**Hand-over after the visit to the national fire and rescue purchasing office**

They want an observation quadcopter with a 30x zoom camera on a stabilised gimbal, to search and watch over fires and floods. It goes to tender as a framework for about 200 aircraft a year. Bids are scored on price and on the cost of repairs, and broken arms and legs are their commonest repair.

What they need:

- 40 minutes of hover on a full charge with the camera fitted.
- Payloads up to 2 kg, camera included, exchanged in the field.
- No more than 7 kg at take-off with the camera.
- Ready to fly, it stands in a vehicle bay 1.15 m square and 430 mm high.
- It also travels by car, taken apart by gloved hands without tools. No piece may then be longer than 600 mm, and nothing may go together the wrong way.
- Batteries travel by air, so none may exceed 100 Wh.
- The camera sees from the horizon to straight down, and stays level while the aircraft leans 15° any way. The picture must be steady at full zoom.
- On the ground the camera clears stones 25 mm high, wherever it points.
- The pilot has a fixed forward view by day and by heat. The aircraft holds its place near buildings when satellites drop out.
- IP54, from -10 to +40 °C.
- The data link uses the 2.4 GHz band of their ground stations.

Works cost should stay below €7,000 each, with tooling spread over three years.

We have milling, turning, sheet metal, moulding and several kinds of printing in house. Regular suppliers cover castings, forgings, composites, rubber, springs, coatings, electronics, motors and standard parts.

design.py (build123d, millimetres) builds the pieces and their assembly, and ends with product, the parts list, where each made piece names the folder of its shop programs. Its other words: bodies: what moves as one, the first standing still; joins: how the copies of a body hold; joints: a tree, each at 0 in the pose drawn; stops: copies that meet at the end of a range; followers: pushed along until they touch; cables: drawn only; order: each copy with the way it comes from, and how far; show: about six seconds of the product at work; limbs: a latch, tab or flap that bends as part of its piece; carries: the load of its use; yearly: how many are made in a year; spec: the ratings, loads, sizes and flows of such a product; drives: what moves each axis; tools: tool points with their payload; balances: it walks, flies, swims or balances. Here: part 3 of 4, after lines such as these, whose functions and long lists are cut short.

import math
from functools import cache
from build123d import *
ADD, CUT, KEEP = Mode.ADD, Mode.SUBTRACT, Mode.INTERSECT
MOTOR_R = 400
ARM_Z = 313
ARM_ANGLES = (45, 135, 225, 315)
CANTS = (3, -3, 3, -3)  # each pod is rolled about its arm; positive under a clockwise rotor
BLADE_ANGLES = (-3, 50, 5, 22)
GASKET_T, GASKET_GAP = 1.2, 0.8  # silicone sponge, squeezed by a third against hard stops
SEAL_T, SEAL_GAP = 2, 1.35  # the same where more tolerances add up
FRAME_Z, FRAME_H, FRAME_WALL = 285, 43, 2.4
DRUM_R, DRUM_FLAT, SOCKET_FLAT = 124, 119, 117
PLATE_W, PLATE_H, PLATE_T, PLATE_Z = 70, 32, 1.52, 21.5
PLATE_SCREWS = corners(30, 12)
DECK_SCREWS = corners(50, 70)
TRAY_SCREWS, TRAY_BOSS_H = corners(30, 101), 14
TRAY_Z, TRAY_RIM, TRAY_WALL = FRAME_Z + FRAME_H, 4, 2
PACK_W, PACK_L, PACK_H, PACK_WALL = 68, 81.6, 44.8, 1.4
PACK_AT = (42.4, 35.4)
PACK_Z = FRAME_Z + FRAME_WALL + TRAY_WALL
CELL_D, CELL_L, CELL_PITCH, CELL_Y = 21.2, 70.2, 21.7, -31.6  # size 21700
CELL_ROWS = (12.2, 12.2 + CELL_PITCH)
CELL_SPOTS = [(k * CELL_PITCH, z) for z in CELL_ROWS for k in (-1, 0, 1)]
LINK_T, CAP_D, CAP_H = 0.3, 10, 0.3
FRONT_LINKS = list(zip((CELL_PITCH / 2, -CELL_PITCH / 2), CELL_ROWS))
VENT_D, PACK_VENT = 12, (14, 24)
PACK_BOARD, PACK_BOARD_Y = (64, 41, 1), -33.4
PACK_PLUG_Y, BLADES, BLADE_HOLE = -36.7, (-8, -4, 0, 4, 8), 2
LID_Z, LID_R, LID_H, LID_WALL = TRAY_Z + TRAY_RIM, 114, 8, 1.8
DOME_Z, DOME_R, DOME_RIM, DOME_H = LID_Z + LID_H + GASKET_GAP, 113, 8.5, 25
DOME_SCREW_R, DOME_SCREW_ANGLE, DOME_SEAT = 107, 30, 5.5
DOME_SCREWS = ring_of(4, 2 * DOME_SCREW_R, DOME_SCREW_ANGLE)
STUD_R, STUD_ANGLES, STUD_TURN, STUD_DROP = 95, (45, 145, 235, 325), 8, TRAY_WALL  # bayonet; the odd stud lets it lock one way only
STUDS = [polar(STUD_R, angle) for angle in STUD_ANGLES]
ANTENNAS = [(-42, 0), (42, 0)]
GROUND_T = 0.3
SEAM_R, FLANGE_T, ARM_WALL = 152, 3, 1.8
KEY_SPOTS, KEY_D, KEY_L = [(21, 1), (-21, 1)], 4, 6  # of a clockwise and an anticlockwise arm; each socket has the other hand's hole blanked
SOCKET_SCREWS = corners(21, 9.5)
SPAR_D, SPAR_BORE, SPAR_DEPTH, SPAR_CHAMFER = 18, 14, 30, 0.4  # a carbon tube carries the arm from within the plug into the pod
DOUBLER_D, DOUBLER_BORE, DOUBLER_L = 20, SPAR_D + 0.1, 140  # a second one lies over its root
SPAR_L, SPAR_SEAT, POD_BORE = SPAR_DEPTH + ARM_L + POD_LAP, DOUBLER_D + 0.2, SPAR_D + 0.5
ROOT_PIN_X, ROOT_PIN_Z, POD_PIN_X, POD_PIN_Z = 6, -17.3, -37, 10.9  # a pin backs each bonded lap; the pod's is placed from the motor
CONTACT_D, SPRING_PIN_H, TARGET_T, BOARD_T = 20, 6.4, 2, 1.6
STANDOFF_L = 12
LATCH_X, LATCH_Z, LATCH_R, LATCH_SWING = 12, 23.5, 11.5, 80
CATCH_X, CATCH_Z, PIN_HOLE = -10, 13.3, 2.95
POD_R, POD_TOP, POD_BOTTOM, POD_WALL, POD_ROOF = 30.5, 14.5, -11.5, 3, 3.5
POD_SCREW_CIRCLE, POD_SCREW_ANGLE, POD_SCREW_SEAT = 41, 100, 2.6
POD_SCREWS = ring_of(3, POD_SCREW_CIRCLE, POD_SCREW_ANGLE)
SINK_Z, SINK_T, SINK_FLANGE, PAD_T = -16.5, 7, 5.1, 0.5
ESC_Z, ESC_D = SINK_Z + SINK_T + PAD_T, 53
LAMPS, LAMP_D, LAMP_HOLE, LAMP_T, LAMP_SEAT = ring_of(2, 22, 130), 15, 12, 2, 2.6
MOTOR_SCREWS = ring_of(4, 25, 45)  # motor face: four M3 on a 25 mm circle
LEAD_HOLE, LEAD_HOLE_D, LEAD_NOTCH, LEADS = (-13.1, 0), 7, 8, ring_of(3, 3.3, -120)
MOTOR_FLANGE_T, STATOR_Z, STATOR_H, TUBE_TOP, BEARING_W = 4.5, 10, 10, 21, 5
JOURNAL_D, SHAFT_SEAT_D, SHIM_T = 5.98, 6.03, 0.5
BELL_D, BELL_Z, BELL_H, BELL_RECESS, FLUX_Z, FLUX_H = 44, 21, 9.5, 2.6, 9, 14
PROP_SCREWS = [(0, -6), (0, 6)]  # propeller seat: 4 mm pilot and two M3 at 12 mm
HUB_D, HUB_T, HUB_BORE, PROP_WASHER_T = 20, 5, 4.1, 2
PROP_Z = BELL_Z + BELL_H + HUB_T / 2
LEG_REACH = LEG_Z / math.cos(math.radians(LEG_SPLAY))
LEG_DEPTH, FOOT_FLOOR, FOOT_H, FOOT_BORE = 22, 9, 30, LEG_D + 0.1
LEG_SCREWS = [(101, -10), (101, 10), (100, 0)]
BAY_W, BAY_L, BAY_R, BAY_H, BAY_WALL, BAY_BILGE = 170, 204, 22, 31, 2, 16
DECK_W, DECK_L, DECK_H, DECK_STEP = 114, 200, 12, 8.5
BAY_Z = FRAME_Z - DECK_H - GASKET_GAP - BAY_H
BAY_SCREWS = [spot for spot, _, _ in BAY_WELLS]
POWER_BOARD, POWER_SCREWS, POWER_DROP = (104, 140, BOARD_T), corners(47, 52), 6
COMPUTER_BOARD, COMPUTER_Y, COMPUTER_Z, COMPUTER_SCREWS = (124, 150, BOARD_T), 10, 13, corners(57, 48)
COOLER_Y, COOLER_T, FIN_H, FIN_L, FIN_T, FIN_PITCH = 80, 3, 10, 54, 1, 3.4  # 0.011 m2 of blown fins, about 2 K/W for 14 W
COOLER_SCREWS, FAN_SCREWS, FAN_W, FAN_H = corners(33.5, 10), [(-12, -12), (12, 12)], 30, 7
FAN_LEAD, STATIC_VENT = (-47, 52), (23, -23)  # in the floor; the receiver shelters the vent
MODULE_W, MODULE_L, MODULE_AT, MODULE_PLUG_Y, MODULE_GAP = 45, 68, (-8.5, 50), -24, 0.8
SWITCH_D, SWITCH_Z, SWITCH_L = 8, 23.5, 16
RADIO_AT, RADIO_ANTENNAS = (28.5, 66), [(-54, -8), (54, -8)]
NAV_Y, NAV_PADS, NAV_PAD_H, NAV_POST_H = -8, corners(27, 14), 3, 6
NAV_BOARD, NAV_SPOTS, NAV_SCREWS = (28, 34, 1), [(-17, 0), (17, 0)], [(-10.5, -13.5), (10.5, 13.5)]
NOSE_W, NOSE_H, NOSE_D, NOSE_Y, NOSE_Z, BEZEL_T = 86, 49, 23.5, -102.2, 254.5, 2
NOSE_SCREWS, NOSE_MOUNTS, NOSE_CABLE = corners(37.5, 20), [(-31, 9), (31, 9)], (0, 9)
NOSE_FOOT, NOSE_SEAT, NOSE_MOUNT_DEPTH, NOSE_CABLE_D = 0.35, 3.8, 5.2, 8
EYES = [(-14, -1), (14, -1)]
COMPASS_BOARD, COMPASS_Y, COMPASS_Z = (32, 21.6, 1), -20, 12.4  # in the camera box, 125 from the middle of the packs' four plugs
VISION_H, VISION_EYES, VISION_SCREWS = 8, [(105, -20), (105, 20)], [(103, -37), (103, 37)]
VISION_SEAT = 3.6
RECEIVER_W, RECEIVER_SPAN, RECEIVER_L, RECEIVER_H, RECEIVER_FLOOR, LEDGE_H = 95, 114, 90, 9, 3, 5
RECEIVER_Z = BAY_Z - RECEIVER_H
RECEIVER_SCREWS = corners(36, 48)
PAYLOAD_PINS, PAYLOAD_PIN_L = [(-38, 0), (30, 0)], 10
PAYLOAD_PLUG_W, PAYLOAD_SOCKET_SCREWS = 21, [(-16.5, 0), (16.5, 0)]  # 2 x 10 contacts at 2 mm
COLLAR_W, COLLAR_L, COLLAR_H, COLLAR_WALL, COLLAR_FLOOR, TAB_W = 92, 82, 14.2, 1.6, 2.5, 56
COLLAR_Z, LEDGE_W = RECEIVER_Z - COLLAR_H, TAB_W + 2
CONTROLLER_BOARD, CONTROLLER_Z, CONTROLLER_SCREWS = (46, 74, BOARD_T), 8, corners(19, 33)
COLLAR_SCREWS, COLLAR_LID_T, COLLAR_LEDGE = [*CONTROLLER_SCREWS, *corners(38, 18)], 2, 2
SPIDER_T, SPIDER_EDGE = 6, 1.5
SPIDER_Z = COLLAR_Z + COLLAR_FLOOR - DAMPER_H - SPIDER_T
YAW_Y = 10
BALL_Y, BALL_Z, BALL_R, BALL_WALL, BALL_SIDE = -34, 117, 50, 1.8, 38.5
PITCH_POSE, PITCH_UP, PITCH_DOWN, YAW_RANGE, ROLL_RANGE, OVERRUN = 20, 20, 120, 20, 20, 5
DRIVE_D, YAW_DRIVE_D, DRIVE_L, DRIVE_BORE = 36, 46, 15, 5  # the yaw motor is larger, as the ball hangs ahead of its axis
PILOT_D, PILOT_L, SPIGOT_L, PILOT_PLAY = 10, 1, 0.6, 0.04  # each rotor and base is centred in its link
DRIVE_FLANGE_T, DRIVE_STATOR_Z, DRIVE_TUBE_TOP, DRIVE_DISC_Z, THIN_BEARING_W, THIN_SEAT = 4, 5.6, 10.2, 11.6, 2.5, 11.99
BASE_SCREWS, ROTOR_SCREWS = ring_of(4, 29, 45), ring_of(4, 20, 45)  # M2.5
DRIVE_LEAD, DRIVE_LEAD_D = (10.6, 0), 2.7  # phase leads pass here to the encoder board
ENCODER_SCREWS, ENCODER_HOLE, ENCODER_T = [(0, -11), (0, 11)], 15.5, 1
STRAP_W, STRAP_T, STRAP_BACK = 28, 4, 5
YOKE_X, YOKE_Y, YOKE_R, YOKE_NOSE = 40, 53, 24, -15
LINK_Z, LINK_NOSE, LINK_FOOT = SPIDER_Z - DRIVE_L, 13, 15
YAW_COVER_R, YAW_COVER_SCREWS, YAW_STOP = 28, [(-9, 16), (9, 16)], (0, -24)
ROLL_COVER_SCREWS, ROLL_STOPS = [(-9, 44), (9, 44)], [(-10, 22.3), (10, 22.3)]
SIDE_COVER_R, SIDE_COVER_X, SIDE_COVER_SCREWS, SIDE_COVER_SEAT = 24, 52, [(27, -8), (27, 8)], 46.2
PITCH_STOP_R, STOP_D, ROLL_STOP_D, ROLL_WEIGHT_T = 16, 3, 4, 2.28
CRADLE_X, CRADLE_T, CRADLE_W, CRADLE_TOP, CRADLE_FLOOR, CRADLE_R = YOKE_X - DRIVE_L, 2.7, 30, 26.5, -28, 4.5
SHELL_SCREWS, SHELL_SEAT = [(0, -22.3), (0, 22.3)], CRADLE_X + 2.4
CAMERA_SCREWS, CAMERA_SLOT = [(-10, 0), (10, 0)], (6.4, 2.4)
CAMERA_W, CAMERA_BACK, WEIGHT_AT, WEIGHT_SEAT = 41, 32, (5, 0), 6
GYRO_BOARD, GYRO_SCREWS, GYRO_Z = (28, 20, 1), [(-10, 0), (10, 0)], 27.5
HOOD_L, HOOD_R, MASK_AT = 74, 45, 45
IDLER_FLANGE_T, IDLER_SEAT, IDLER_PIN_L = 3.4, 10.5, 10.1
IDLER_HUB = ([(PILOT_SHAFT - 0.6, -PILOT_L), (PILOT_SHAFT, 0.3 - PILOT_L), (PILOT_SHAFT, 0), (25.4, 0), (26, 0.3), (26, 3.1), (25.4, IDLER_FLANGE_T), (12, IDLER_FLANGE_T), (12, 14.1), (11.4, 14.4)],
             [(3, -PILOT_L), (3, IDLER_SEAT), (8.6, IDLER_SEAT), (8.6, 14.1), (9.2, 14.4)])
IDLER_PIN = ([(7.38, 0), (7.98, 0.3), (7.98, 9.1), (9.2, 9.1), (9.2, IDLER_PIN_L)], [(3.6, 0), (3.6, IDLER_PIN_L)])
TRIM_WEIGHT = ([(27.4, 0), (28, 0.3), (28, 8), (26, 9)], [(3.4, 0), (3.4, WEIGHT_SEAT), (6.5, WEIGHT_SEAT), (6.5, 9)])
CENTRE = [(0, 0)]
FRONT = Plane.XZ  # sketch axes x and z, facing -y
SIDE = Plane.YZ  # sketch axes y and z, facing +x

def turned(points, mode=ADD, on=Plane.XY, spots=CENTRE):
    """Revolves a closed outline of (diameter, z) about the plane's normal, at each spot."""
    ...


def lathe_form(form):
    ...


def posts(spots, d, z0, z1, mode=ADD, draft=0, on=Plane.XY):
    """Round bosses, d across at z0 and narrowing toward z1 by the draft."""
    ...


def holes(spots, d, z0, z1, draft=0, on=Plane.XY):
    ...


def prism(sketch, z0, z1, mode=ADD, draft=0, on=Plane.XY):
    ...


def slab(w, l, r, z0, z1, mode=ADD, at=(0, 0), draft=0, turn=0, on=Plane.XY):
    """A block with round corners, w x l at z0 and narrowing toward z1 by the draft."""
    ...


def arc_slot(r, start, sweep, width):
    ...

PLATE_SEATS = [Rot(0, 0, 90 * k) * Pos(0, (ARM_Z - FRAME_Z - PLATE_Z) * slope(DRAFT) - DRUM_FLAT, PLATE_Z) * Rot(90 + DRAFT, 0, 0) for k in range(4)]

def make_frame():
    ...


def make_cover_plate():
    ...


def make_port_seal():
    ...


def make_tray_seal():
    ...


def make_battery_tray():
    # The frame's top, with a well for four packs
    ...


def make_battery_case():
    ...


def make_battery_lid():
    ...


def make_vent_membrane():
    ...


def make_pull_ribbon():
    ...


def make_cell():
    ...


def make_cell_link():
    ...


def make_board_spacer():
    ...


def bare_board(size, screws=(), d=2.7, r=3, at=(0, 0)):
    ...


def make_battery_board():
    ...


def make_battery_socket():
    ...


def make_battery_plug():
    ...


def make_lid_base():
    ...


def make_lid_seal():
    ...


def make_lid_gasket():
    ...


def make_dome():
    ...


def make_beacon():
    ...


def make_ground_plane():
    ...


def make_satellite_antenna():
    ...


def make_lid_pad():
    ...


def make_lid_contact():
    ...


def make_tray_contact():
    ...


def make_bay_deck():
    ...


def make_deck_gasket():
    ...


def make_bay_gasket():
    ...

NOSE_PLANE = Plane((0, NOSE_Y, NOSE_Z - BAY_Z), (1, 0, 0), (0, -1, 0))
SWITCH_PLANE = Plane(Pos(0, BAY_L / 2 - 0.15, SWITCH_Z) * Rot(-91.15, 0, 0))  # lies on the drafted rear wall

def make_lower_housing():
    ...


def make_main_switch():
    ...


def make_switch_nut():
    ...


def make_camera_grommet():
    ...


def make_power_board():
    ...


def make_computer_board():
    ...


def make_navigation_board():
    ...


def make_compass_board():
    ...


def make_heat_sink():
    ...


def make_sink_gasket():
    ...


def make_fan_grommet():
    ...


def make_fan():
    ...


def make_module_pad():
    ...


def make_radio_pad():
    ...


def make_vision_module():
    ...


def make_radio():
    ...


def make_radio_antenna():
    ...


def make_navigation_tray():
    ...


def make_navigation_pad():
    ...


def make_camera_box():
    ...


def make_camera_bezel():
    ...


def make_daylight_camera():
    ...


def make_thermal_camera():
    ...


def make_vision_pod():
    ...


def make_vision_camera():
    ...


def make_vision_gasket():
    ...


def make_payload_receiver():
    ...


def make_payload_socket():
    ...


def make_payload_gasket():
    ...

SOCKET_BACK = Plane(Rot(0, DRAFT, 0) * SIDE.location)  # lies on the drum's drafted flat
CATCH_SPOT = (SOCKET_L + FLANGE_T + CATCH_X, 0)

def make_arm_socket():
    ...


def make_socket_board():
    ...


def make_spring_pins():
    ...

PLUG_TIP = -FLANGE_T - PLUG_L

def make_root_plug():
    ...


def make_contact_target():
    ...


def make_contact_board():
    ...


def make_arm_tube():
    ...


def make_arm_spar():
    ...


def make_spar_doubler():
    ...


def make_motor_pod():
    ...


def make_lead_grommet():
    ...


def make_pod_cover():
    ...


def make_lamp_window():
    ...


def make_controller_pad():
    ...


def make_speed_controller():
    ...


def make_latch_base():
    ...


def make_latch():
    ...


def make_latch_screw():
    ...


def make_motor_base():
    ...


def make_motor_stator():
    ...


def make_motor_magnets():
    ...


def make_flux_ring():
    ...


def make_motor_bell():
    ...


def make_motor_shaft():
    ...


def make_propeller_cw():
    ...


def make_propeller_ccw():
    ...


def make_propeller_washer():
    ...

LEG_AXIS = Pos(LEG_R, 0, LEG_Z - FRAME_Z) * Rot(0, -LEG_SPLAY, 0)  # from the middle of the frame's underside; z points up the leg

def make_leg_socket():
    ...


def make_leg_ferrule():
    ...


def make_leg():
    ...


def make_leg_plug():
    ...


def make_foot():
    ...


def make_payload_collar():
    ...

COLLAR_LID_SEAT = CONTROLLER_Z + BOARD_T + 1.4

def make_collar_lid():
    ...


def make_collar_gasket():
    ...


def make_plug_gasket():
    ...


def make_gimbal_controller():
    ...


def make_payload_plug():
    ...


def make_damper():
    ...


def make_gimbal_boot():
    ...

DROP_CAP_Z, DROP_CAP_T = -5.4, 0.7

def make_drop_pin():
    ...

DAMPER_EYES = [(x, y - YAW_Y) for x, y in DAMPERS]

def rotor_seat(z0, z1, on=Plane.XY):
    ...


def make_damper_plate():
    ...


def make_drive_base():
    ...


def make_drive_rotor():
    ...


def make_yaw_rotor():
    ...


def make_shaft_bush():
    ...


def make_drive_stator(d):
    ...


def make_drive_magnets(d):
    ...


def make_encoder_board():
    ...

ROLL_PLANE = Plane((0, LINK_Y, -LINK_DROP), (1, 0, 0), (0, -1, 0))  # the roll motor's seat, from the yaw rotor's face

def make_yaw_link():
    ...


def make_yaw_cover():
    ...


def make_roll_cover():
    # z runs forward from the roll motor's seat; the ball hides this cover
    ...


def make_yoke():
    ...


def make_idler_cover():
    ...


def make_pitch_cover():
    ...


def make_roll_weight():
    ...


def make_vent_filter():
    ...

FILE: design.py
# ================================================================ camera ball
def cradle_profile():
    with BuildSketch() as profile:
        for less, mode in ((0, ADD), (CRADLE_T, CUT)):
            with Locations((0, 30)):
                RectangleRounded(2 * (CRADLE_X - less), 2 * (30 - CRADLE_FLOOR + CRADLE_T - less), CRADLE_R + CRADLE_T - less, mode=mode)
        with Locations((0, CRADLE_TOP + 50)):
            Rectangle(100, 100, mode=CUT)
    return profile.sketch


def make_cradle():
    with BuildPart() as cradle:
        prism(cradle_profile(), -CRADLE_W / 2, CRADLE_W / 2, on=FRONT)
        holes(CENTRE, PILOT_D, 0, CRADLE_X, on=SIDE)  # reamed in line with the rotor's seat
        rotor_seat(-CRADLE_X, CRADLE_T - CRADLE_X, SIDE)
        holes(ROTOR_SCREWS, 2.5, CRADLE_X - CRADLE_T, CRADLE_X, on=SIDE)
        holes(SHELL_SCREWS, 2, -CRADLE_X, CRADLE_X, on=SIDE)
        with BuildSketch(Plane.XY.offset(CRADLE_FLOOR)):
            with Locations(CAMERA_SCREWS):
                SlotOverall(*CAMERA_SLOT, rotation=90)  # the camera slides for the last of the ball's balance
        extrude(amount=-CRADLE_T, mode=CUT)
    return cradle.part


def make_idler_hub():
    with BuildPart() as hub:
        lathe_form(IDLER_HUB)
        holes(ROTOR_SCREWS, 2.9, 0, IDLER_FLANGE_T)
    return hub.part


def make_idler_pin():
    with BuildPart() as pin:
        lathe_form(IDLER_PIN)
    return pin.part


def ball_half(r, flat, boss=()):
    edge = math.sqrt(r * r - flat * flat)
    with BuildPart() as half:
        with BuildSketch():
            with BuildLine():
                RadiusArc((0, r), (flat, edge), r)
                Polyline((flat, edge), *(boss or [(flat, 0)]), (0, 0), (0, r))
            make_face()
        revolve(axis=Axis.X)
    return half.part


def ball_shell(hole):
    """The ball's right half; its mouth grips the groove of the hood."""
    with BuildPart() as room:
        add(ball_half(BALL_R - BALL_WALL, BALL_SIDE - 4))
        slab(100, 100, 0, 30.2, 60, CUT, on=FRONT)
        holes(SHELL_SCREWS, 7, CRADLE_X, BALL_SIDE, on=SIDE)
    with BuildPart() as brow:
        turned([(74, 25), (85.6, 25), (85.6, 27.6), (78, 32.6), (74, 32.6)], on=FRONT)
        slab(20, 50, 0, 20, 40, KEEP, at=(10, 25), on=FRONT)
    with BuildPart() as shell:
        add(ball_half(BALL_R, 36.2, [(37.6, 25.8), (BALL_SIDE, 25), (BALL_SIDE, 0)]))
        add(brow.part)
        add(room.part, mode=CUT)
        slab(100, 100, 0, 33.4, 60, CUT, on=FRONT)
        holes(CENTRE, 67.4, 28, 40, on=FRONT)
        holes(CENTRE, hole, CRADLE_X, BALL_SIDE, on=SIDE)
        holes(SHELL_SCREWS, 2.4, CRADLE_X, BALL_SIDE, on=SIDE)
        holes(SHELL_SCREWS, 4.3, SHELL_SEAT, BALL_SIDE, on=SIDE)
    return shell.part

def make_right_shell():
    with BuildPart() as shell:
        add(ball_shell(13))
        # groove for the pitch stop pin
        prism(arc_slot(PITCH_STOP_R, PITCH_UP + OVERRUN, -PITCH_UP - PITCH_DOWN - 2 * OVERRUN, STOP_D + 0.8), BALL_SIDE - 2.9, BALL_SIDE, CUT, on=SIDE)
    return shell.part


def make_left_shell():
    inner = 2 * (BALL_R - BALL_WALL)
    with BuildPart() as lip:  # laps under the right shell
        turned([(inner - 2.6, -2.5), (inner + 1, -2.5), (inner + 1, -0.3), (inner - 0.4, -0.3), (inner - 0.7, 2), (inner - 2.6, 2)], on=SIDE)
        slab(100, 100, 0, 26, 60, CUT, on=FRONT)
    with BuildPart() as shell:
        add(ball_shell(DRIVE_D + 1.2))
        mirror(about=SIDE, mode=Mode.REPLACE)
        add(lip.part)
    return shell.part


def make_hood():
    seat = HOOD_L - 1
    with BuildPart() as hood:
        turned([(64, 28.6), (68.6, 28.6), (68.6, 30), (67, 30), (67, 33.6), (73.4, 33.6), (74, 40), (75.5, 47), (2 * HOOD_R - 2, seat - 2), (2 * HOOD_R - 2.4, seat),
                (2 * HOOD_R - 4.6, seat), (2 * HOOD_R - 4.8, seat - 2), (72.6, MASK_AT + 1.8), (72, MASK_AT + 1.4), (72, MASK_AT), (69, MASK_AT), (69, MASK_AT - 1.2),
                (71.4, MASK_AT - 3), (70.8, 35.4), (64, 35)], on=FRONT)
    return hood.part


def make_lens_mask():
    with BuildPart() as mask:
        turned([(41, 0), (71.6, 0), (71.6, 1.4), (64, 1.4), (63, 2), (46, 2), (45, 1.4), (41, 1.4)])
    return mask.part


def make_lens_seal():
    with BuildPart() as seal:  # hugs the lens barrel behind the mask
        turned([(38.5, 0), (48, 0), (48, SEAL_T), (38.5, SEAL_T)])
    return seal.part


def make_hood_rim():
    with BuildPart() as rim:  # a rubber bumper
        turned([(2 * HOOD_R - 2, -3), (2 * HOOD_R, -3), (2 * HOOD_R, -0.4), (2 * HOOD_R - 0.8, 0), (2 * HOOD_R - 4.4, 0), (2 * HOOD_R - 4.4, -1), (2 * HOOD_R - 2.3, -1)])
    return rim.part


def make_zoom_camera():
    with BuildPart() as camera:
        slab(CAMERA_W, 52, 7, -CAMERA_BACK, 36, on=FRONT)
        holes([WEIGHT_AT], 3, -CAMERA_BACK, 5 - CAMERA_BACK, on=FRONT)
        slab(30, 26, 2, CRADLE_FLOOR, -25)
        posts(GYRO_SCREWS, 4.5, 25, GYRO_Z)
        holes(CAMERA_SCREWS, 2, CRADLE_FLOOR, CRADLE_FLOOR + 5)
        holes(GYRO_SCREWS, 2, GYRO_Z - 5, GYRO_Z)
        turned([(0, 36), (40, 36), (40, 50), (37, 50), (37, 48.5), (35, 48.5), (35, 50.5), (0, 50.5)], on=FRONT)
        slab(26, 19, 4, 50.5, 45, CUT, draft=12, on=FRONT)
        turned([(0, 45), (15, 45), (15, 46.5), (12, 46.5), (11, 45.5), (6, 46.6), (0, 47)], on=FRONT)
    return camera.part


def make_trim_weight():
    with BuildPart() as weight:  # balances the hood about the pitch axis
        lathe_form(TRIM_WEIGHT)
    return weight.part


def make_gyro_board():
    return bare_board(GYRO_BOARD, GYRO_SCREWS, 2.2, 2)


# ================================================================ standard parts
def hexagon(flats):
    with BuildSketch() as outline:
        RegularPolygon(flats / 2, 6, major_radius=False)
    return outline.sketch


@cache
def make_button_screw(d, length):
    head, height, key = {2.5: (4.7, 1.4, 1.5), 3: (5.7, 1.65, 2)}[d]  # ISO 7380
    with BuildPart() as screw:
        turned([(0, -length), (d * 0.76, -length), (d, d * 0.12 - length), (d, 0), (head, 0), (head, height * 0.15), (head * 0.91, height * 0.4), (head * 0.48, height), (0, height)])
        prism(hexagon(key), height * 0.35, height, CUT)
    return screw.part


@cache
def make_cap_screw(length):
    with BuildPart() as screw:  # ISO 4762 M2
        turned([(0, -length), (1.5, -length), (2, 0.25 - length), (2, 0), (3.8, 0), (3.8, 1.8), (3.5, 2), (0, 2)])
        prism(hexagon(1.5), 0.9, 2, CUT)
    return screw.part


@cache
def make_tapping_screw(d, length):
    head, height = {2.2: (4.2, 1.8), 2.9: (5.5, 2.4)}[d]
    with BuildPart() as screw:
        turned([(0, -length), (0.2 * d, -length), (d, 0.8 * d - length), (d, 0), (head, 0), (head, height * 0.58), (head * 0.67, height), (0, height)])
        for turn in (0, 90):
            slab(head * 0.55, 0.5, 0, height * 0.46, height, CUT, turn=turn)
    return screw.part


@cache
def make_ring(bore, outside, z0, z1):
    """Washers, inserts, magnets and bearing rings."""
    with BuildPart() as ring:
        turned([(bore, z0), (outside, z0), (outside, z1), (bore, z1)])
    return ring.part


def make_o_ring(bore, cord=1.5):
    with BuildPart() as ring:
        Torus((bore + cord) / 2, cord / 2)
    return ring.part


def make_insert(d, length=4):
    return make_ring(d, d + 1, -length, 0)


@cache
def make_dowel(d, length):
    with BuildPart() as pin:  # ISO 2338
        turned([(0, 0), (0.8 * d, 0), (d, 0.1 * d), (d, length - 0.1 * d), (0.8 * d, length), (0, length)])
    return pin.part


def make_outer_ring(bore, outside, width):
    """A bearing's outer ring, with its shields set back from its faces."""
    land = outside - 0.35 * (outside - bore)
    with BuildPart() as ring:
        turned([(land, 0), (outside, 0), (outside, width), (land, width), (land, width - 0.3), (bore, width - 0.3), (bore, 0.3), (land, 0.3)])
    return ring.part


def make_e_clip(groove, outside, thickness):
    with BuildPart() as clip:  # DIN 6799
        add(make_ring(groove, outside, 0, thickness))
        slab(outside, 0.8 * groove, 0, 0, thickness, CUT, at=(outside / 2, 0))
    return clip.part


def make_standoff():
    with BuildPart() as standoff:
        prism(hexagon(5.5), 0, STANDOFF_L)
        posts(CENTRE, 3, -6, 0)
        holes(CENTRE, 3, STANDOFF_L - 7, STANDOFF_L)
    return standoff.part


# ================================================================ places
UP, UNDER = Location(), Rot(180, 0, 0)  # a screw's head lies above, or under, the work
ALONG_X, TO_FRONT = SIDE.location, FRONT.location


def lift(z):
    return Pos(0, 0, z)


def at(places, spots=CENTRE, z=0, turn=UP):
    return [place * Pos(x, y, z) * turn for place in (places if isinstance(places, list) else [places]) for x, y in spots]


FRAME, TRAY, LID, DOME, BAY, RECEIVER, COLLAR = map(lift, (FRAME_Z, TRAY_Z, LID_Z, DOME_Z, BAY_Z, RECEIVER_Z, COLLAR_Z))
SPIDER, LINK = Pos(0, YAW_Y, SPIDER_Z), Pos(0, YAW_Y, LINK_Z)
CONTACTS = LID * Rot(0, 0, 45)
PLATES = [FRAME * seat for seat in PLATE_SEATS]
SIDES = [FRAME, FRAME * Rot(0, 0, 180)]
QUARTERS = [FRAME * Rot(0, 0, angle) for angle in ARM_ANGLES]
SOCKETS = at(QUARTERS, [(SOCKET_FLAT, 0)], ARM_Z - FRAME_Z)
SOCKET_BACKS = [socket * SOCKET_BACK.location for socket in SOCKETS]
SOCKET_BOARDS = at(SOCKET_BACKS, z=-FRAME_WALL - STANDOFF_L - BOARD_T)
ROOTS = at(QUARTERS, [(SEAM_R, 0)], ARM_Z - FRAME_Z)
ROOT_AXES = [root * ALONG_X for root in ROOTS]
TUBES = [root * Rot(180 * k, 0, 0) for k, root in enumerate(ROOTS)]
SPARS = [root * Rot(-cant, 0, 0) for root, cant in zip(ROOTS, CANTS)]
KEYS, BLANKS = ([axis * Pos(*KEY_SPOTS[(k + other) % 2], -FLANGE_T - KEY_L) for k, axis in enumerate(ROOT_AXES)] for other in (0, 1))
LATCHES = at(ROOTS, [(LATCH_X, 0)], LATCH_Z)
PODS = [place * Rot(-cant, 0, 0) for place, cant in zip(at(QUARTERS, [(MOTOR_R, 0)], ARM_Z - FRAME_Z), CANTS)]
MOTORS = at(PODS, z=POD_TOP)
ROTORS = [motor * Rot(0, 0, blade - angle) for motor, blade, angle in zip(MOTORS, BLADE_ANGLES, ARM_ANGLES)]
LEGS = [quarter * LEG_AXIS for quarter in QUARTERS]
PACKS = at(QUARTERS, [PACK_AT], PACK_Z - FRAME_Z)
PACK_FACES = [pack * TO_FRONT for pack in PACKS]
CELLS = [face * Pos(*place, -CELL_Y - CELL_L / 2) * (UP if k % 2 else UNDER) * lift(-CELL_L / 2) for face in PACK_FACES for k, place in enumerate(CELL_SPOTS)]
COOLER = BAY * Pos(0, COOLER_Y, BAY_WALL)
COMPUTER = BAY * lift(COMPUTER_Z + BOARD_T)
NAV_TRAY = COMPUTER * Pos(0, NAV_Y, NAV_PAD_H)
NAVS = at(NAV_TRAY, NAV_SPOTS, NAV_POST_H)
NOSE, SWITCH = BAY * NOSE_PLANE.location, BAY * SWITCH_PLANE.location
COMPASS = NOSE * Pos(0, COMPASS_Y, COMPASS_Z) * Rot(-90, 0, 0)
YOKE = Pos(0, BALL_Y, BALL_Z)
BALL = YOKE * Rot(PITCH_POSE, 0, 0)
YOKE_RIGHT, YOKE_LEFT = YOKE * ALONG_X, YOKE * Rot(0, 180, 0) * ALONG_X
BALL_RIGHT, BALL_LEFT, SIGHT = BALL * ALONG_X, BALL * Rot(0, 180, 0) * ALONG_X, BALL * TO_FRONT
DRIVES = [SPIDER * UNDER, LINK * ROLL_PLANE.location, YOKE_RIGHT * lift(-YOKE_X)]  # yaw, roll, pitch
DRIVEN = [*DRIVES[:2], BALL_RIGHT * lift(-YOKE_X)]
THIN_BEARINGS = [*(drive * lift(z) for drive in DRIVES for z in (0, DRIVE_TUBE_TOP - THIN_BEARING_W)), YOKE_RIGHT * lift(YOKE_X + STRAP_T - THIN_BEARING_W)]


def put(piece, *where):
    return [place * piece for place in at(*where)]


if __name__ == "__main__":
    cell_link = make_cell_link()
    assembly = Compound(children=[
        FRAME * make_frame(),  # Frame-1
        *put(make_insert(3, 5), PLATES, PLATE_SCREWS, GASKET_GAP),  # Plate insert
        *put(make_port_seal(), PLATES),  # Port seal
        *put(make_cover_plate(), PLATES, CENTRE, GASKET_GAP),  # Cover plate
        *put(make_button_screw(3, 6), PLATES, PLATE_SCREWS, GASKET_GAP + PLATE_T),  # Plate screw
        *put(make_insert(3), FRAME, TRAY_SCREWS, TRAY_BOSS_H),  # Tray insert
        *put(make_insert(3), FRAME, DECK_SCREWS, 0, UNDER),  # Deck insert
        TRAY * make_tray_seal(),  # Tray seal-1
        TRAY * make_battery_tray(),  # Battery tray-1
        *put(make_button_screw(3, 8), FRAME, TRAY_SCREWS, TRAY_BOSS_H + TRAY_WALL),  # Tray screw
        CONTACTS * make_tray_contact(),  # Tray contact-1
        LID * make_lid_seal(),  # Lid seal-1
        *put(make_vision_pod(), SIDES),  # Vision pod
        *put(make_vision_camera(), SIDES, VISION_EYES),  # Vision camera
        *put(make_vision_gasket(), SIDES, VISION_EYES, 0, UNDER),  # Vision gasket
        *put(make_tapping_screw(2.9, 9.5), SIDES, VISION_SCREWS, VISION_SEAT),  # Vision pod screw

        *put(make_arm_socket(), SOCKETS),  # Arm socket
        *put(make_insert(3, 5), SOCKET_BACKS, SOCKET_SCREWS, 0, UNDER),  # Socket insert
        *put(make_dowel(3, 10), SOCKETS, [CATCH_SPOT], CATCH_Z),  # Catch pin
        *put(make_dowel(KEY_D, KEY_L), BLANKS, CENTRE, -0.5),  # Blanking pin
        *put(make_button_screw(3, 8), SOCKET_BACKS, SOCKET_SCREWS[1::2], -FRAME_WALL, UNDER),  # Socket screw
        *put(make_standoff(), SOCKET_BACKS, SOCKET_SCREWS[::2], -FRAME_WALL, UNDER),  # Socket standoff
        *put(make_socket_board(), SOCKET_BOARDS),  # Socket board
        *put(make_spring_pins(), SOCKET_BOARDS, CENTRE, BOARD_T),  # Spring pin block
        *put(make_button_screw(3, 6), SOCKET_BOARDS, SOCKET_SCREWS[::2], 0, UNDER),  # Socket board screw

        *put(make_leg_socket(), QUARTERS),  # Leg socket
        *put(make_leg_ferrule(), LEGS),  # Leg ferrule
        *put(make_insert(3, 5), QUARTERS, LEG_SCREWS),  # Leg socket insert
        *put(make_button_screw(3, 8), QUARTERS, LEG_SCREWS, FRAME_WALL),  # Leg socket screw
        *put(make_leg(), LEGS),  # Leg
        *put(make_leg_plug(), LEGS, CENTRE, LEG_DEPTH),  # Leg plug
        *put(make_foot(), LEGS, CENTRE, -LEG_REACH),  # Foot

        *put(make_root_plug(), ROOTS),  # Root plug
        *put(make_dowel(KEY_D, 2 * KEY_L), KEYS),  # Key pin
        *put(make_contact_board(), ROOT_AXES, CENTRE, PLUG_TIP + TARGET_T),  # Contact board
        *put(make_contact_target(), ROOT_AXES, CENTRE, PLUG_TIP),  # Contact target
        *put(make_o_ring(23.5), ROOT_AXES, CENTRE, -FLANGE_T - 1.2),  # Arm seal
        *put(make_arm_spar(), SPARS),  # Arm spar
        *put(make_spar_doubler(), SPARS),  # Spar doubler
        *put(make_arm_tube(), TUBES),  # Arm tube
        *put(make_dowel(3, 6), ROOTS, [(ROOT_PIN_X, 0)], ROOT_PIN_Z),  # Root pin
        *put(make_latch_base(), LATCHES),  # Latch base
        *put(make_dowel(3, 10), ROOTS, [(ROOT_PIN_X, 0)], LATCH_Z - 10.5),  # Latch base pin
        *put(make_insert(3), LATCHES),  # Latch insert
        *put(make_latch(), LATCHES),  # Latch
        *put(make_ring(4.3, 8, 0, 0.5), LATCHES, CENTRE, 2.5),  # Latch wave washer
        *put(make_latch_screw(), LATCHES),  # Latch screw
        *put(make_motor_pod(), PODS),  # Motor pod
        *put(make_dowel(3, 6), PODS, [(POD_PIN_X, 0)], POD_PIN_Z, UNDER),  # Pod pin
        *put(make_insert(2.5), PODS, POD_SCREWS, ESC_Z + BOARD_T, UNDER),  # Pod insert
        *put(make_lead_grommet(), MOTORS, [LEAD_HOLE]),  # Lead grommet
        *put(make_speed_controller(), PODS, CENTRE, ESC_Z),  # Speed controller
        *put(make_controller_pad(), PODS, CENTRE, ESC_Z - PAD_T),  # Controller pad
        *put(make_pod_cover(), PODS, CENTRE, SINK_Z),  # Pod cover
        *put(make_o_ring(52), PODS, CENTRE, SINK_Z + (SINK_FLANGE + SINK_T) / 2),  # Pod seal
        *put(make_lamp_window(), PODS, LAMPS, SINK_Z + LAMP_SEAT - LAMP_T),  # Lamp window
        *put(make_button_screw(2.5, 10), PODS, POD_SCREWS, SINK_Z + POD_SCREW_SEAT, UNDER),  # Pod screw

        *put(make_motor_base(), MOTORS),  # Motor base
        *put(make_button_screw(3, 8), MOTORS, MOTOR_SCREWS, -POD_ROOF, UNDER),  # Motor screw
        *put(make_motor_stator(), MOTORS, CENTRE, STATOR_Z),  # Motor stator
        *put(make_outer_ring(8.2, 13, BEARING_W), [m * lift(z) for m in MOTORS for z in (0, TUBE_TOP - BEARING_W)]),  # Motor bearing outer
        *put(make_ring(6, 8.2, 0, BEARING_W), [m * lift(z) for m in MOTORS for z in (0, TUBE_TOP - BEARING_W)]),  # Motor bearing inner
        *put(make_motor_shaft(), ROTORS),  # Motor shaft
        *put(make_ring(6.1, 8.2, 0, 0.5), ROTORS, CENTRE, TUBE_TOP),  # Motor wave washer
        *put(make_ring(6.05, 8, 0, SHIM_T), ROTORS, CENTRE, -SHIM_T),  # Motor shim
        *put(make_e_clip(5, 11, 0.7), ROTORS, CENTRE, -1.2),  # Motor clip
        *put(make_motor_bell(), ROTORS, CENTRE, BELL_Z),  # Motor bell
        *put(make_flux_ring(), ROTORS, CENTRE, FLUX_Z),  # Flux ring
        *put(make_motor_magnets(), ROTORS, CENTRE, STATOR_Z),  # Motor magnets
        *put(make_propeller_cw(), ROTORS[::2], CENTRE, PROP_Z),  # Propeller CW
        *put(make_propeller_ccw(), ROTORS[1::2], CENTRE, PROP_Z),  # Propeller CCW
        *put(make_propeller_washer(), ROTORS, CENTRE, PROP_Z + HUB_T / 2),  # Propeller washer
        *put(make_button_screw(3, 12), ROTORS, PROP_SCREWS, PROP_Z + HUB_T / 2 + PROP_WASHER_T),  # Propeller screw

        *put(make_battery_case(), PACKS),  # Battery case
        *put(make_cell(), CELLS),  # Cell
        *put(make_ring(CAP_D + 1, CELL_D - 0.7, 0, CAP_H), CELLS, CENTRE, CELL_L - CAP_H),  # Insulating ring
        *put(cell_link, PACK_FACES, [(x, sum(CELL_ROWS) / 2) for x, _ in CELL_SPOTS[:3]], -CELL_Y - CELL_L - LINK_T, Rot(0, 0, 90)),  # Cell link
        *put(cell_link, PACK_FACES, FRONT_LINKS, -CELL_Y),  # Cell link
        *put(make_board_spacer(), PACK_FACES, FRONT_LINKS, LINK_T - CELL_Y),  # Board spacer
        *put(make_battery_board(), PACK_FACES, [(0, PACK_WALL + PACK_BOARD[1] / 2)], -PACK_BOARD_Y),  # Battery board
        *put(make_battery_socket(), PACKS, [(0, PACK_PLUG_Y)], PACK_WALL),  # Battery socket
        *put(make_battery_lid(), PACKS, CENTRE, PACK_H),  # Battery lid
        *put(make_vent_membrane(), PACKS, [PACK_VENT], PACK_H + PACK_WALL),  # Pack vent
        *put(make_pull_ribbon(), PACKS, CENTRE, 0, Rot(0, 0, 180)),  # Pull ribbon

        LID * make_lid_base(),  # Lid base-1
        *put(make_insert(2.5), LID, DOME_SCREWS, LID_H),  # Dome insert
        *put(make_ring(3.2, 9, 0, 0.8), LID, STUDS, -STUD_DROP, UNDER),  # Stud washer
        *put(make_tapping_screw(2.9, 6.5), LID, STUDS, -STUD_DROP - 0.8, UNDER),  # Stud screw
        *put(make_lid_pad(), LID, CENTRE, LID_H - LID_WALL, UNDER),  # Lid pad
        *put(make_lid_contact(), CONTACTS, CENTRE, LID_H),  # Lid contact
        *put(make_ground_plane(), LID, CENTRE, LID_H),  # Ground plane
        *put(make_satellite_antenna(), LID, ANTENNAS, LID_H + GROUND_T),  # Satellite antenna
        *put(make_lid_gasket(), LID, CENTRE, LID_H),  # Lid gasket
        DOME * make_dome(),  # Dome-1
        *put(make_beacon(), DOME, CENTRE, DOME_H),  # Beacon
        *put(make_button_screw(2.5, 10), DOME, DOME_SCREWS, DOME_SEAT),  # Dome screw

        FRAME * make_bay_deck(),  # Bay deck-1
        *put(make_deck_gasket(), FRAME, CENTRE, -GASKET_GAP),  # Deck gasket
        *put(make_button_screw(3, 6), FRAME, DECK_SCREWS, -BAY_WALL, UNDER),  # Deck screw
        *put(make_insert(2.5), FRAME, POWER_SCREWS, -POWER_DROP, UNDER),  # Power insert
        *put(make_power_board(), FRAME, CENTRE, -POWER_DROP, UNDER),  # Power board
        *put(make_battery_plug(), QUARTERS, [(PACK_AT[0], PACK_AT[1] + PACK_PLUG_Y)], -POWER_DROP),  # Battery plug
        *put(make_button_screw(2.5, 6), FRAME, POWER_SCREWS, -POWER_DROP - BOARD_T, UNDER),  # Power screw
        *put(make_insert(2.5), FRAME, BAY_SCREWS, -DECK_H, UNDER),  # Housing insert
        *put(make_bay_gasket(), BAY, CENTRE, BAY_H),  # Bay gasket
        BAY * make_lower_housing(),  # Lower housing-1
        *put(make_button_screw(2.5, 20), BAY, BAY_SCREWS, BAY_BILGE - 0.2, UNDER),  # Housing screw
        SWITCH * make_main_switch(),  # Main switch-1
        *put(make_switch_nut(), SWITCH, CENTRE, -BAY_WALL, UNDER),  # Switch nut
        *put(make_sink_gasket(), COOLER, CENTRE, -GASKET_GAP),  # Sink gasket
        COOLER * make_heat_sink(),  # Heat sink-1
        *put(make_button_screw(2.5, 5), COOLER, COOLER_SCREWS, -BAY_WALL, UNDER),  # Heat sink screw
        *put(make_fan(), COOLER, CENTRE, -FIN_H, UNDER),  # Fan
        *put(make_cap_screw(20), COOLER, FAN_SCREWS, -FIN_H - FAN_H, UNDER),  # Fan screw
        *put(make_fan_grommet(), BAY, [FAN_LEAD]),  # Fan grommet
        *put(make_vent_membrane(), BAY, [STATIC_VENT], BAY_WALL),  # Static vent
        *put(make_module_pad(), BAY, [MODULE_AT], BAY_WALL + COOLER_T),  # Module pad
        *put(make_radio_pad(), BAY * Pos(-1.5, 2), [RADIO_AT], BAY_WALL + COOLER_T),  # Radio pad
        *put(make_vision_module(), BAY, [MODULE_AT], COMPUTER_Z),  # Vision module
        *put(make_insert(2.5), BAY, COMPUTER_SCREWS, COMPUTER_Z),  # Computer insert
        *put(make_computer_board(), BAY, CENTRE, COMPUTER_Z),  # Computer board
        *put(make_button_screw(2.5, 6), COMPUTER, COMPUTER_SCREWS),  # Computer screw
        *put(make_radio(), BAY, [RADIO_AT], COMPUTER_Z, UNDER),  # Radio
        *put(make_radio_antenna(), BAY, RADIO_ANTENNAS, BAY_WALL),  # Radio antenna
        *put(make_navigation_pad(), NAV_TRAY, NAV_PADS, -NAV_PAD_H),  # Navigation pad
        NAV_TRAY * make_navigation_tray(),  # Navigation tray-1
        *put(make_navigation_board(), NAVS),  # Navigation board
        *put(make_tapping_screw(2.2, 6.5), NAVS, NAV_SCREWS, NAV_BOARD[2]),  # Navigation screw
        NOSE * make_camera_box(),  # Camera box-1
        *put(make_insert(2.5), NOSE, NOSE_MOUNTS, -NOSE_FOOT),  # Camera box insert
        *put(make_button_screw(2.5, 8), NOSE, NOSE_MOUNTS, NOSE_SEAT),  # Camera box screw
        *put(make_camera_grommet(), NOSE, [NOSE_CABLE], -NOSE_FOOT),  # Camera grommet
        COMPASS * make_compass_board(),  # Compass board-1
        *put(make_daylight_camera(), NOSE, EYES[:1], NOSE_D),  # Daylight camera
        *put(make_thermal_camera(), NOSE, EYES[1:], NOSE_D),  # Thermal camera
        *put(make_camera_bezel(), NOSE, CENTRE, NOSE_D),  # Camera bezel
        *put(make_tapping_screw(2.2, 6.5), NOSE, NOSE_SCREWS, NOSE_D + BEZEL_T),  # Bezel screw
        *put(make_insert(3), BAY, RECEIVER_SCREWS, 0, UNDER),  # Receiver insert
        RECEIVER * make_payload_receiver(),  # Payload receiver-1
        *put(make_button_screw(3, 12), RECEIVER, RECEIVER_SCREWS, 1, UNDER),  # Receiver screw
        *put(make_dowel(3, PAYLOAD_PIN_L), RECEIVER, PAYLOAD_PINS, RECEIVER_FLOOR, UNDER),  # Payload pin
        RECEIVER * make_payload_socket(),  # Payload socket-1
        *put(make_cap_screw(4), RECEIVER, PAYLOAD_SOCKET_SCREWS, RECEIVER_FLOOR + 1.5),  # Payload socket screw
        *put(make_payload_gasket(), BAY, CENTRE, -GASKET_GAP),  # Payload gasket

        COLLAR * make_payload_collar(),  # Payload collar-1
        *put(make_insert(2, 3), COLLAR, COLLAR_SCREWS, CONTROLLER_Z),  # Collar insert
        *put(make_gimbal_controller(), COLLAR, CENTRE, CONTROLLER_Z),  # Gimbal controller
        *put(make_payload_plug(), COLLAR, CENTRE, CONTROLLER_Z + BOARD_T),  # Payload plug
        *put(make_plug_gasket(), COLLAR, CENTRE, CONTROLLER_Z + BOARD_T),  # Plug gasket
        *put(make_collar_gasket(), COLLAR, CENTRE, COLLAR_H - COLLAR_LID_T - GASKET_GAP),  # Collar gasket
        COLLAR * make_collar_lid(),  # Collar lid-1
        *put(make_cap_screw(6), COLLAR, COLLAR_SCREWS, COLLAR_LID_SEAT),  # Collar screw
        *put(make_damper(), SPIDER, DAMPER_EYES, SPIDER_T),  # Damper
        *put(make_drop_pin(), SPIDER, DAMPER_EYES, SPIDER_T),  # Drop pin
        *put(make_ring(2.4, 10, 0, DROP_CAP_T), SPIDER, DAMPER_EYES, SPIDER_T + DROP_CAP_Z),  # Drop cap
        *put(make_gimbal_boot(), SPIDER, CENTRE, SPIDER_T),  # Gimbal boot
        SPIDER * make_damper_plate(),  # Damper plate-1

        *put(make_drive_base(), DRIVES),  # Drive base
        *put(make_button_screw(2.5, 8), DRIVES, BASE_SCREWS, -STRAP_T, UNDER),  # Drive screw
        *put(make_drive_stator(YAW_DRIVE_D), DRIVES[0], CENTRE, DRIVE_STATOR_Z),  # Yaw stator
        *put(make_drive_stator(DRIVE_D), DRIVES[1:], CENTRE, DRIVE_STATOR_Z),  # Drive stator
        *put(make_outer_ring(9.3, 12, THIN_BEARING_W), THIN_BEARINGS),  # Thin bearing outer
        *put(make_ring(8, 9.3, 0, THIN_BEARING_W), THIN_BEARINGS),  # Thin bearing inner
        DRIVEN[0] * make_yaw_rotor(),  # Yaw rotor-1
        *put(make_drive_rotor(), DRIVEN[1:]),  # Drive rotor
        *put(make_shaft_bush(), DRIVEN),  # Shaft bush
        *put(make_ring(DRIVE_LEAD_D - 0.7, DRIVE_LEAD_D - 0.1, -STRAP_T, DRIVE_FLANGE_T), DRIVES, [DRIVE_LEAD]),  # Lead sleeve
        DRIVEN[0] * make_drive_magnets(YAW_DRIVE_D),  # Yaw magnets-1
        *put(make_drive_magnets(DRIVE_D), DRIVEN[1:]),  # Drive magnets
        *put(make_ring(8.1, 9.8, 0, 0.8), DRIVEN, CENTRE, -0.8),  # Drive wave washer

        *put(make_e_clip(7, 14, 0.9), DRIVEN, CENTRE, -1.7),  # Drive clip
        *put(make_ring(8.05, 14, 0, 2), DRIVEN, CENTRE, -3.7),  # Encoder magnet
        *put(make_encoder_board(), DRIVES, CENTRE, -STRAP_T, UNDER),  # Encoder board
        *put(make_cap_screw(4), DRIVES, ENCODER_SCREWS, -STRAP_T - ENCODER_T, UNDER),  # Encoder screw

        *put(make_dowel(STOP_D, 10), SPIDER, [YAW_STOP], SPIDER_T, UNDER),  # Yaw stop pin
        LINK * make_yaw_link(),  # Yaw link-1
        *put(make_button_screw(2.5, 8), LINK, ROTOR_SCREWS, -STRAP_BACK, UNDER),  # Yaw link screw
        LINK * make_yaw_cover(),  # Yaw cover-1
        *put(make_button_screw(2.5, 6), LINK, YAW_COVER_SCREWS, -STRAP_BACK - 1.4, UNDER),  # Yaw cover screw
        *put(make_dowel(ROLL_STOP_D, 22), DRIVES[1], ROLL_STOPS, -STRAP_T),  # Roll stop pin
        DRIVES[1] * make_roll_cover(),  # Roll cover-1
        *put(make_button_screw(2.5, 6), DRIVES[1], ROLL_COVER_SCREWS, -STRAP_T - 2.4, UNDER),  # Roll cover screw

        YOKE * make_yoke(),  # Yoke-1
        *put(make_button_screw(2.5, 8), YOKE * TO_FRONT, ROTOR_SCREWS, -YOKE_Y),  # Yoke screw
        *put(make_button_screw(STOP_D, 8), YOKE_RIGHT, [(PITCH_STOP_R, 0)], YOKE_X + STRAP_T),  # Pitch stop pin
        YOKE * Rot(0, 180, 0) * make_pitch_cover(),  # Pitch cover-1
        *put(make_vent_filter(), YOKE_LEFT, CENTRE, SIDE_COVER_X - 2.5),  # Vent filter
        YOKE * make_idler_cover(),  # Idler cover-1
        *put(make_roll_weight(), YOKE_RIGHT, CENTRE, SIDE_COVER_X - 2, UNDER),  # Roll weight
        *put(make_button_screw(2.5, 6), [YOKE_LEFT, YOKE_RIGHT], SIDE_COVER_SCREWS, SIDE_COVER_SEAT),  # Side cover screw

        BALL * make_cradle(),  # Cradle-1
        *put(make_button_screw(2.5, 6), BALL_RIGHT, ROTOR_SCREWS, CRADLE_T - CRADLE_X),  # Cradle screw
        *put(make_idler_hub(), BALL_RIGHT, CENTRE, CRADLE_X),  # Idler hub
        *put(make_button_screw(2.5, 6), BALL_RIGHT, ROTOR_SCREWS, CRADLE_X + IDLER_FLANGE_T),  # Idler hub screw
        *put(make_idler_pin(), BALL_RIGHT, CENTRE, CRADLE_X + IDLER_SEAT),  # Idler pin
        *put(make_button_screw(3, 16), BALL_RIGHT, CENTRE, CRADLE_X + IDLER_SEAT + IDLER_PIN_L),  # Idler screw
        BALL * make_zoom_camera(),  # Zoom camera-1
        *put(make_cap_screw(6), BALL, CAMERA_SCREWS, CRADLE_FLOOR - CRADLE_T, UNDER),  # Camera screw
        *put(make_trim_weight(), SIGHT, [WEIGHT_AT], -CAMERA_BACK, UNDER),  # Trim weight
        *put(make_button_screw(3, 10), SIGHT, [WEIGHT_AT], -CAMERA_BACK - WEIGHT_SEAT, UNDER),  # Trim weight screw
        *put(make_gyro_board(), BALL, CENTRE, GYRO_Z),  # Gyro board
        *put(make_cap_screw(4), BALL, GYRO_SCREWS, GYRO_Z + 1),  # Gyro screw
        BALL * make_left_shell(),  # Left shell-1
        BALL * make_right_shell(),  # Right shell-1
        *put(make_cap_screw(5), [BALL_LEFT, BALL_RIGHT], SHELL_SCREWS, SHELL_SEAT),  # Shell screw
        BALL * make_hood(),  # Hood-1
        *put(make_lens_mask(), SIGHT, CENTRE, MASK_AT),  # Lens mask
        *put(make_lens_seal(), SIGHT, CENTRE, MASK_AT, UNDER),  # Lens seal
        *put(make_hood_rim(), SIGHT, CENTRE, HOOD_L),  # Hood rim
    ])


# ================================================================ pieces
BLACK, CARBON, GREY, PALE = "black plastic", "#1c1c1e plastic", "#46484c plastic", "#b9b9b4 plastic"
PALE_PAINT, BLACK_ANODISED, RED_RUBBER = "#b9b9b4 paint", "#1a1a1c anodised aluminium", "#6e2018 rubber"
ALUMINIUM, NYLON = "aluminium 6061-T6", "PA6-GF30"


def made(material, finish, *names, **more):
    return {name: {"folder": name.lower().replace(" ", "_"), "material": material, "finish": finish, **more} for name in names}


def bought(article, *names, **more):
    return {name: {"bought": article, **more} for name in names}


def stainless(article, *names, finish="blackened steel"):
    return bought(article, *names, material="stainless steel", finish=finish)


def thread(male, d, spot, z0, z1, on=Plane.XY):
    start, end = ([round(v, 3) for v in on.from_local_coords((*spot, z))] for z in (z0, z1))
    return {"male": male, "d": d, "pitch": {2: 0.4, 3: 0.5, 8: 0.75}[d], "from": start, "to": end}


PIECES = {
    **made(NYLON, CARBON, "Frame", "Battery tray", "Arm socket", "Root plug", "Arm tube", "Motor pod"),
    **made(NYLON, GREY, "Lower housing"),
    **made("PC", PALE, "Lid base", "Dome", "Bay deck"),
    **made("PC-ABS V0", GREY, "Battery case", "Battery lid"),
    **made("PA12", BLACK, "Latch", "Latch base", "Leg socket", "Leg plug", "Camera box", "Camera bezel", "Navigation tray", "Lens mask"),
    **made("PA12", GREY, "Vision pod"),
    **made("PA12", PALE, "Payload collar", "Collar lid", "Yaw cover", "Roll cover", "Pitch cover", "Idler cover", "Left shell", "Right shell", "Hood"),
    **made(ALUMINIUM, BLACK_ANODISED, "Cover plate", "Motor base", "Motor bell", "Propeller washer", "Heat sink", "Payload receiver", "Yaw link",
           "Drive base", "Drive rotor", "Yaw rotor", "Leg ferrule"),
    **made(ALUMINIUM, "aluminium", "Pod cover", "Cradle", "Idler hub", "Idler pin"),
    **made(ALUMINIUM, PALE_PAINT, "Damper plate", "Yoke"),
    **made("stainless steel 303", "stainless steel", "Motor shaft"),
    **made("mild steel S235", "#2a2a2c paint", "Flux ring"),
    **made("brass C360", "brass", "Trim weight"),
    **made("brass C260", "brass", "Roll weight"),
    **made("copper", "copper", "Cell link", "Ground plane"),
    **made("rubber EPDM", "black rubber", "Foot", "Hood rim"),
    **made("silicone", "black rubber", "Damper", "Gimbal boot"),
    **made("foam", RED_RUBBER, "Lid gasket", "Bay gasket"),
    **made("foam", "black rubber", "Tray seal", "Lid seal", "Port seal", "Deck gasket", "Sink gasket", "Payload gasket", "Vision gasket",
           "Collar gasket", "Plug gasket", "Lens seal"),
    **made("foam", "#303030 foam", "Lid pad", "Navigation pad", "Board spacer"),
    **made("silicone", "#8d96a6 rubber", "Controller pad", "Module pad", "Radio pad"),  # ceramic-filled, and the clamped one on glass cloth
    **made("acrylic", "#23262a plastic", "Lamp window"),
    **made("felt", "black felt", "Vent filter"),
    **made("FR4", "green", "Power board", "Computer board", "Navigation board", "Compass board", "Socket board", "Contact board", "Speed controller",
           "Battery board", "Gimbal controller", "Encoder board", "Gyro board"),
    **bought("roll-wrapped carbon fibre tube 11 x 9, cut to 321", "Leg", material="carbon fibre", finish=CARBON, grams=15),
    **bought(f"roll-wrapped high-modulus carbon fibre tube {SPAR_D} x {SPAR_BORE}, 190 GPa lengthwise, cut to {SPAR_L}", "Arm spar",
             material="carbon fibre", finish=CARBON, grams=39),
    **bought(f"telescoping high-modulus carbon fibre tube {DOUBLER_D} x {DOUBLER_BORE}, 190 GPa lengthwise, cut to {DOUBLER_L}", "Spar doubler",
             material="carbon fibre", finish=CARBON, grams=13),
    **bought("carbon laminate propeller 18 x 6.1 inch, balanced, clockwise", "Propeller CW", material="carbon fibre", finish=CARBON, grams=32),
    **bought("carbon laminate propeller 18 x 6.1 inch, balanced, anticlockwise", "Propeller CCW", material="carbon fibre", finish=CARBON, grams=32),
    **bought("frameless outrunner motor 3810, 280 rpm/V, 0.1 ohm, 22 V 550 W", "Motor stator", material="copper", finish="copper", grams=78),
    **bought("frameless outrunner motor 3810, 280 rpm/V, 0.1 ohm, 22 V 550 W", "Motor magnets", material="neodymium", finish="nickel", grams=19),
    **bought("frameless gimbal motor 3004, 0.085 N m/A, 7.5 ohm, 12 V 10 W", "Drive stator", material="copper", finish="copper", grams=16),
    **bought("frameless gimbal motor 3004, 0.085 N m/A, 7.5 ohm, 12 V 10 W", "Drive magnets", material="steel", finish="blackened steel", grams=14),
    **bought("frameless gimbal motor 4004, 0.15 N m/A, 7.5 ohm, 12 V 10 W", "Yaw stator", material="copper", finish="copper", grams=31),
    **bought("frameless gimbal motor 4004, 0.15 N m/A, 7.5 ohm, 12 V 10 W", "Yaw magnets", material="steel", finish="blackened steel", grams=18),
    **bought("BEARING 686", "Motor bearing outer", "Motor bearing inner", material="stainless steel"),
    **bought("thin-section ball bearing MR128 8 x 12 x 2.5", "Thin bearing outer", "Thin bearing inner", material="stainless steel", finish="steel", grams=0.4),
    **bought("bearing preload wave washer 6.1 x 8.2, free height 1, 10 N at 0.5", "Motor wave washer", material="stainless spring steel 301", finish="steel", flexible=True),
    **bought("bearing preload wave washer 8.1 x 9.8, free height 1.3, 10 N at 0.8", "Drive wave washer", material="stainless spring steel 301", finish="steel", flexible=True),
    **bought("flanged PTFE cable bush 4.5 x 5 x 19", "Shaft bush", material="PTFE", finish="white plastic"),
    **bought("silicone sleeving 2 x 2.6, cut to 8", "Lead sleeve", material="silicone", finish="black rubber"),
    **bought("silicone grommet for a 7 mm hole and three 2.4 mm leads", "Lead grommet", material="silicone", finish="black rubber"),
    **bought("slit silicone grommet for an 8 mm hole", "Camera grommet", material="silicone", finish="black rubber"),
    **bought("silicone sleeve grommet for a 3 mm hole", "Fan grommet", material="silicone", finish="black rubber"),
    **bought("anti-drop pin for gimbal dampers", "Drop pin", material="PA6", finish=BLACK),
    **bought("push-on cap for an anti-drop pin", "Drop cap", material="PA6", finish=BLACK),
    **bought("self-adhesive pull ribbon 15 x 67", "Pull ribbon", material="PET", finish=BLACK),
    **bought("self-adhesive fish-paper ring 20.5 x 11 x 0.3", "Insulating ring", material="card", finish="#2f5a46 paint"),
    **bought("vent membrane 19 mm, ePTFE on a self-adhesive polyester backing, 16 l/min at 70 mbar", "Pack vent", "Static vent", material="PET", finish="white plastic"),
    **bought("sealed latching push switch 8 mm, IP67, 36 V 0.2 A", "Main switch", material="aluminium", finish=BLACK_ANODISED, grams=3, threads=[thread(True, SWITCH_D, (0, 0), 0, -8)]),
    **bought("panel nut M8 x 0.75", "Switch nut", material="brass", finish="nickel", threads=[thread(False, SWITCH_D, (0, 0), 0, 2)]),
    **bought("four-pole ring magnet 14 x 8 x 2, N45, poles on its rim", "Encoder magnet", material="neodymium", finish="nickel", grams=1.6),
    **bought("lithium-ion cell 21700, 3.6 V 4.5 Ah", "Cell", material="steel", finish="#8a8f96 plastic", grams=70),
    **bought("blade battery socket, 5 way, 25 V 30 A", "Battery socket", material="PA6", finish=BLACK, grams=3),
    **bought("blade battery header, 5 way, 25 V 30 A", "Battery plug", material="PA6", finish=BLACK, grams=4),
    # spring pins are drawn rigid, at half their stroke
    **bought("spring-pin connector, 14 pins, 9 A a pin, 2 mm stroke", "Spring pin block", material="brass", finish="gold", grams=2.5),
    **bought("target for spring-pin connector, 14 way, 9 A a contact, 1.3 um hard gold", "Contact target", material="brass", finish="gold", grams=1.2),
    **bought("spring-pin connector, 2 x 3 way, 2 mm stroke", "Tray contact", material="PA6", finish=BLACK, grams=1),
    **bought("flush target for spring-pin connector, 2 x 3 way", "Lid contact", material="PA6", finish=BLACK, grams=1.5),
    **bought("floating blind-mate panel socket, potted, 20 way, 12 V, 1 A a contact, 6 A in all", "Payload socket", material="PA6", finish=BLACK, grams=3),
    **bought("blind-mate board plug, 20 way, 12 V, 1 A a contact, 6 A in all", "Payload plug", material="PA6", finish=BLACK, grams=2),
    **bought("GNSS receiver module with patch antenna, 5 V 0.2 W", "Satellite antenna", material="ceramic", finish="#c9b99b plastic", grams=15),
    **bought("LED strobe beacon 5 V 0.5 W", "Beacon", material="PC", finish="#8c8f94 plastic", grams=4),
    **bought("vision computer module 5 V 10 W", "Vision module", material="aluminium", finish="aluminium", grams=35),
    **bought("2.4 GHz data radio module 5 V 4 W", "Radio", material="steel", finish="nickel", grams=7),
    **bought("self-adhesive 2.4 GHz antenna", "Radio antenna", material="FR4", finish=BLACK, grams=1.5),
    **bought("sealed axial fan 30 x 30 x 7, IP57, 1.4 l/s, 5 V 0.6 W", "Fan", material="PBT-GF30", finish=BLACK, grams=6),
    **bought("sealed daylight camera module 5 V 1 W", "Daylight camera", material="aluminium", finish="#101216 paint", grams=10),
    **bought("sealed thermal camera core 5 V 0.5 W", "Thermal camera", material="aluminium", finish="#66686c paint", grams=12),
    **bought("sealed wide-angle camera module 3.3 V 0.2 W", "Vision camera", material="PC", finish=BLACK, grams=1),
    **bought("30x zoom camera block with sealed front lens, 20 megapixels, 12 V 4 W", "Zoom camera", material="aluminium", finish="#14170f paint", grams=195,
             threads=[*(thread(False, 2, spot, CRADLE_FLOOR, CRADLE_FLOOR + 5) for spot in CAMERA_SCREWS), *(thread(False, 2, spot, GYRO_Z, GYRO_Z - 5) for spot in GYRO_SCREWS),
                      thread(False, 3, WEIGHT_AT, -CAMERA_BACK, 5 - CAMERA_BACK, FRONT)]),
    **bought("shoulder screw 4 x 3, M3", "Latch screw", material="stainless steel", finish="blackened steel", threads=[thread(True, 3, (0, 0), 0, -4)]),
    **bought("hexagon standoff M3 x 12, male and female", "Socket standoff", material="stainless steel", finish="steel",
             threads=[thread(True, 3, (0, 0), 0, -6), thread(False, 3, (0, 0), STANDOFF_L, STANDOFF_L - 7)]),
    **bought("ORING 23.5x1.5", "Arm seal", material="silicone"),
    **bought("ORING 52x1.5", "Pod seal", material="silicone"),
    **bought("light wave spring 4.3 x 8, free height 1, 15 N at 0.5", "Latch wave washer", material="stainless spring steel 301", finish="steel", flexible=True),
    **stainless("DIN6799 5", "Motor clip"),
    **stainless("DIN6799 7", "Drive clip"),
    **stainless("shim washer 6 x 8 x 0.5", "Motor shim", finish="steel"),
    **stainless("large washer 3.2 x 9 x 0.8, ISO 7093", "Stud washer", finish="steel"),
    **stainless("grooved pin 3 x 6, DIN 1473", "Root pin", "Pod pin"),
    **stainless("grooved pin 3 x 10, ISO 8740", "Catch pin", "Latch base pin", finish="steel"),
    **stainless("grooved pin 4 x 12, ISO 8741", "Key pin", finish="steel"),
    **stainless("plain pin 4 x 6, DIN 7", "Blanking pin", finish="steel"),
    **stainless("ISO2338 3x10", "Payload pin", "Yaw stop pin", finish="steel"),
    **stainless("ISO2338 4x22", "Roll stop pin", finish="steel"),
    **bought("INSERT M2x3", "Collar insert"),
    **bought("INSERT M2.5x4", "Pod insert", "Dome insert", "Power insert", "Housing insert", "Computer insert", "Camera box insert"),
    **bought("INSERT M3x4", "Tray insert", "Deck insert", "Latch insert", "Receiver insert"),
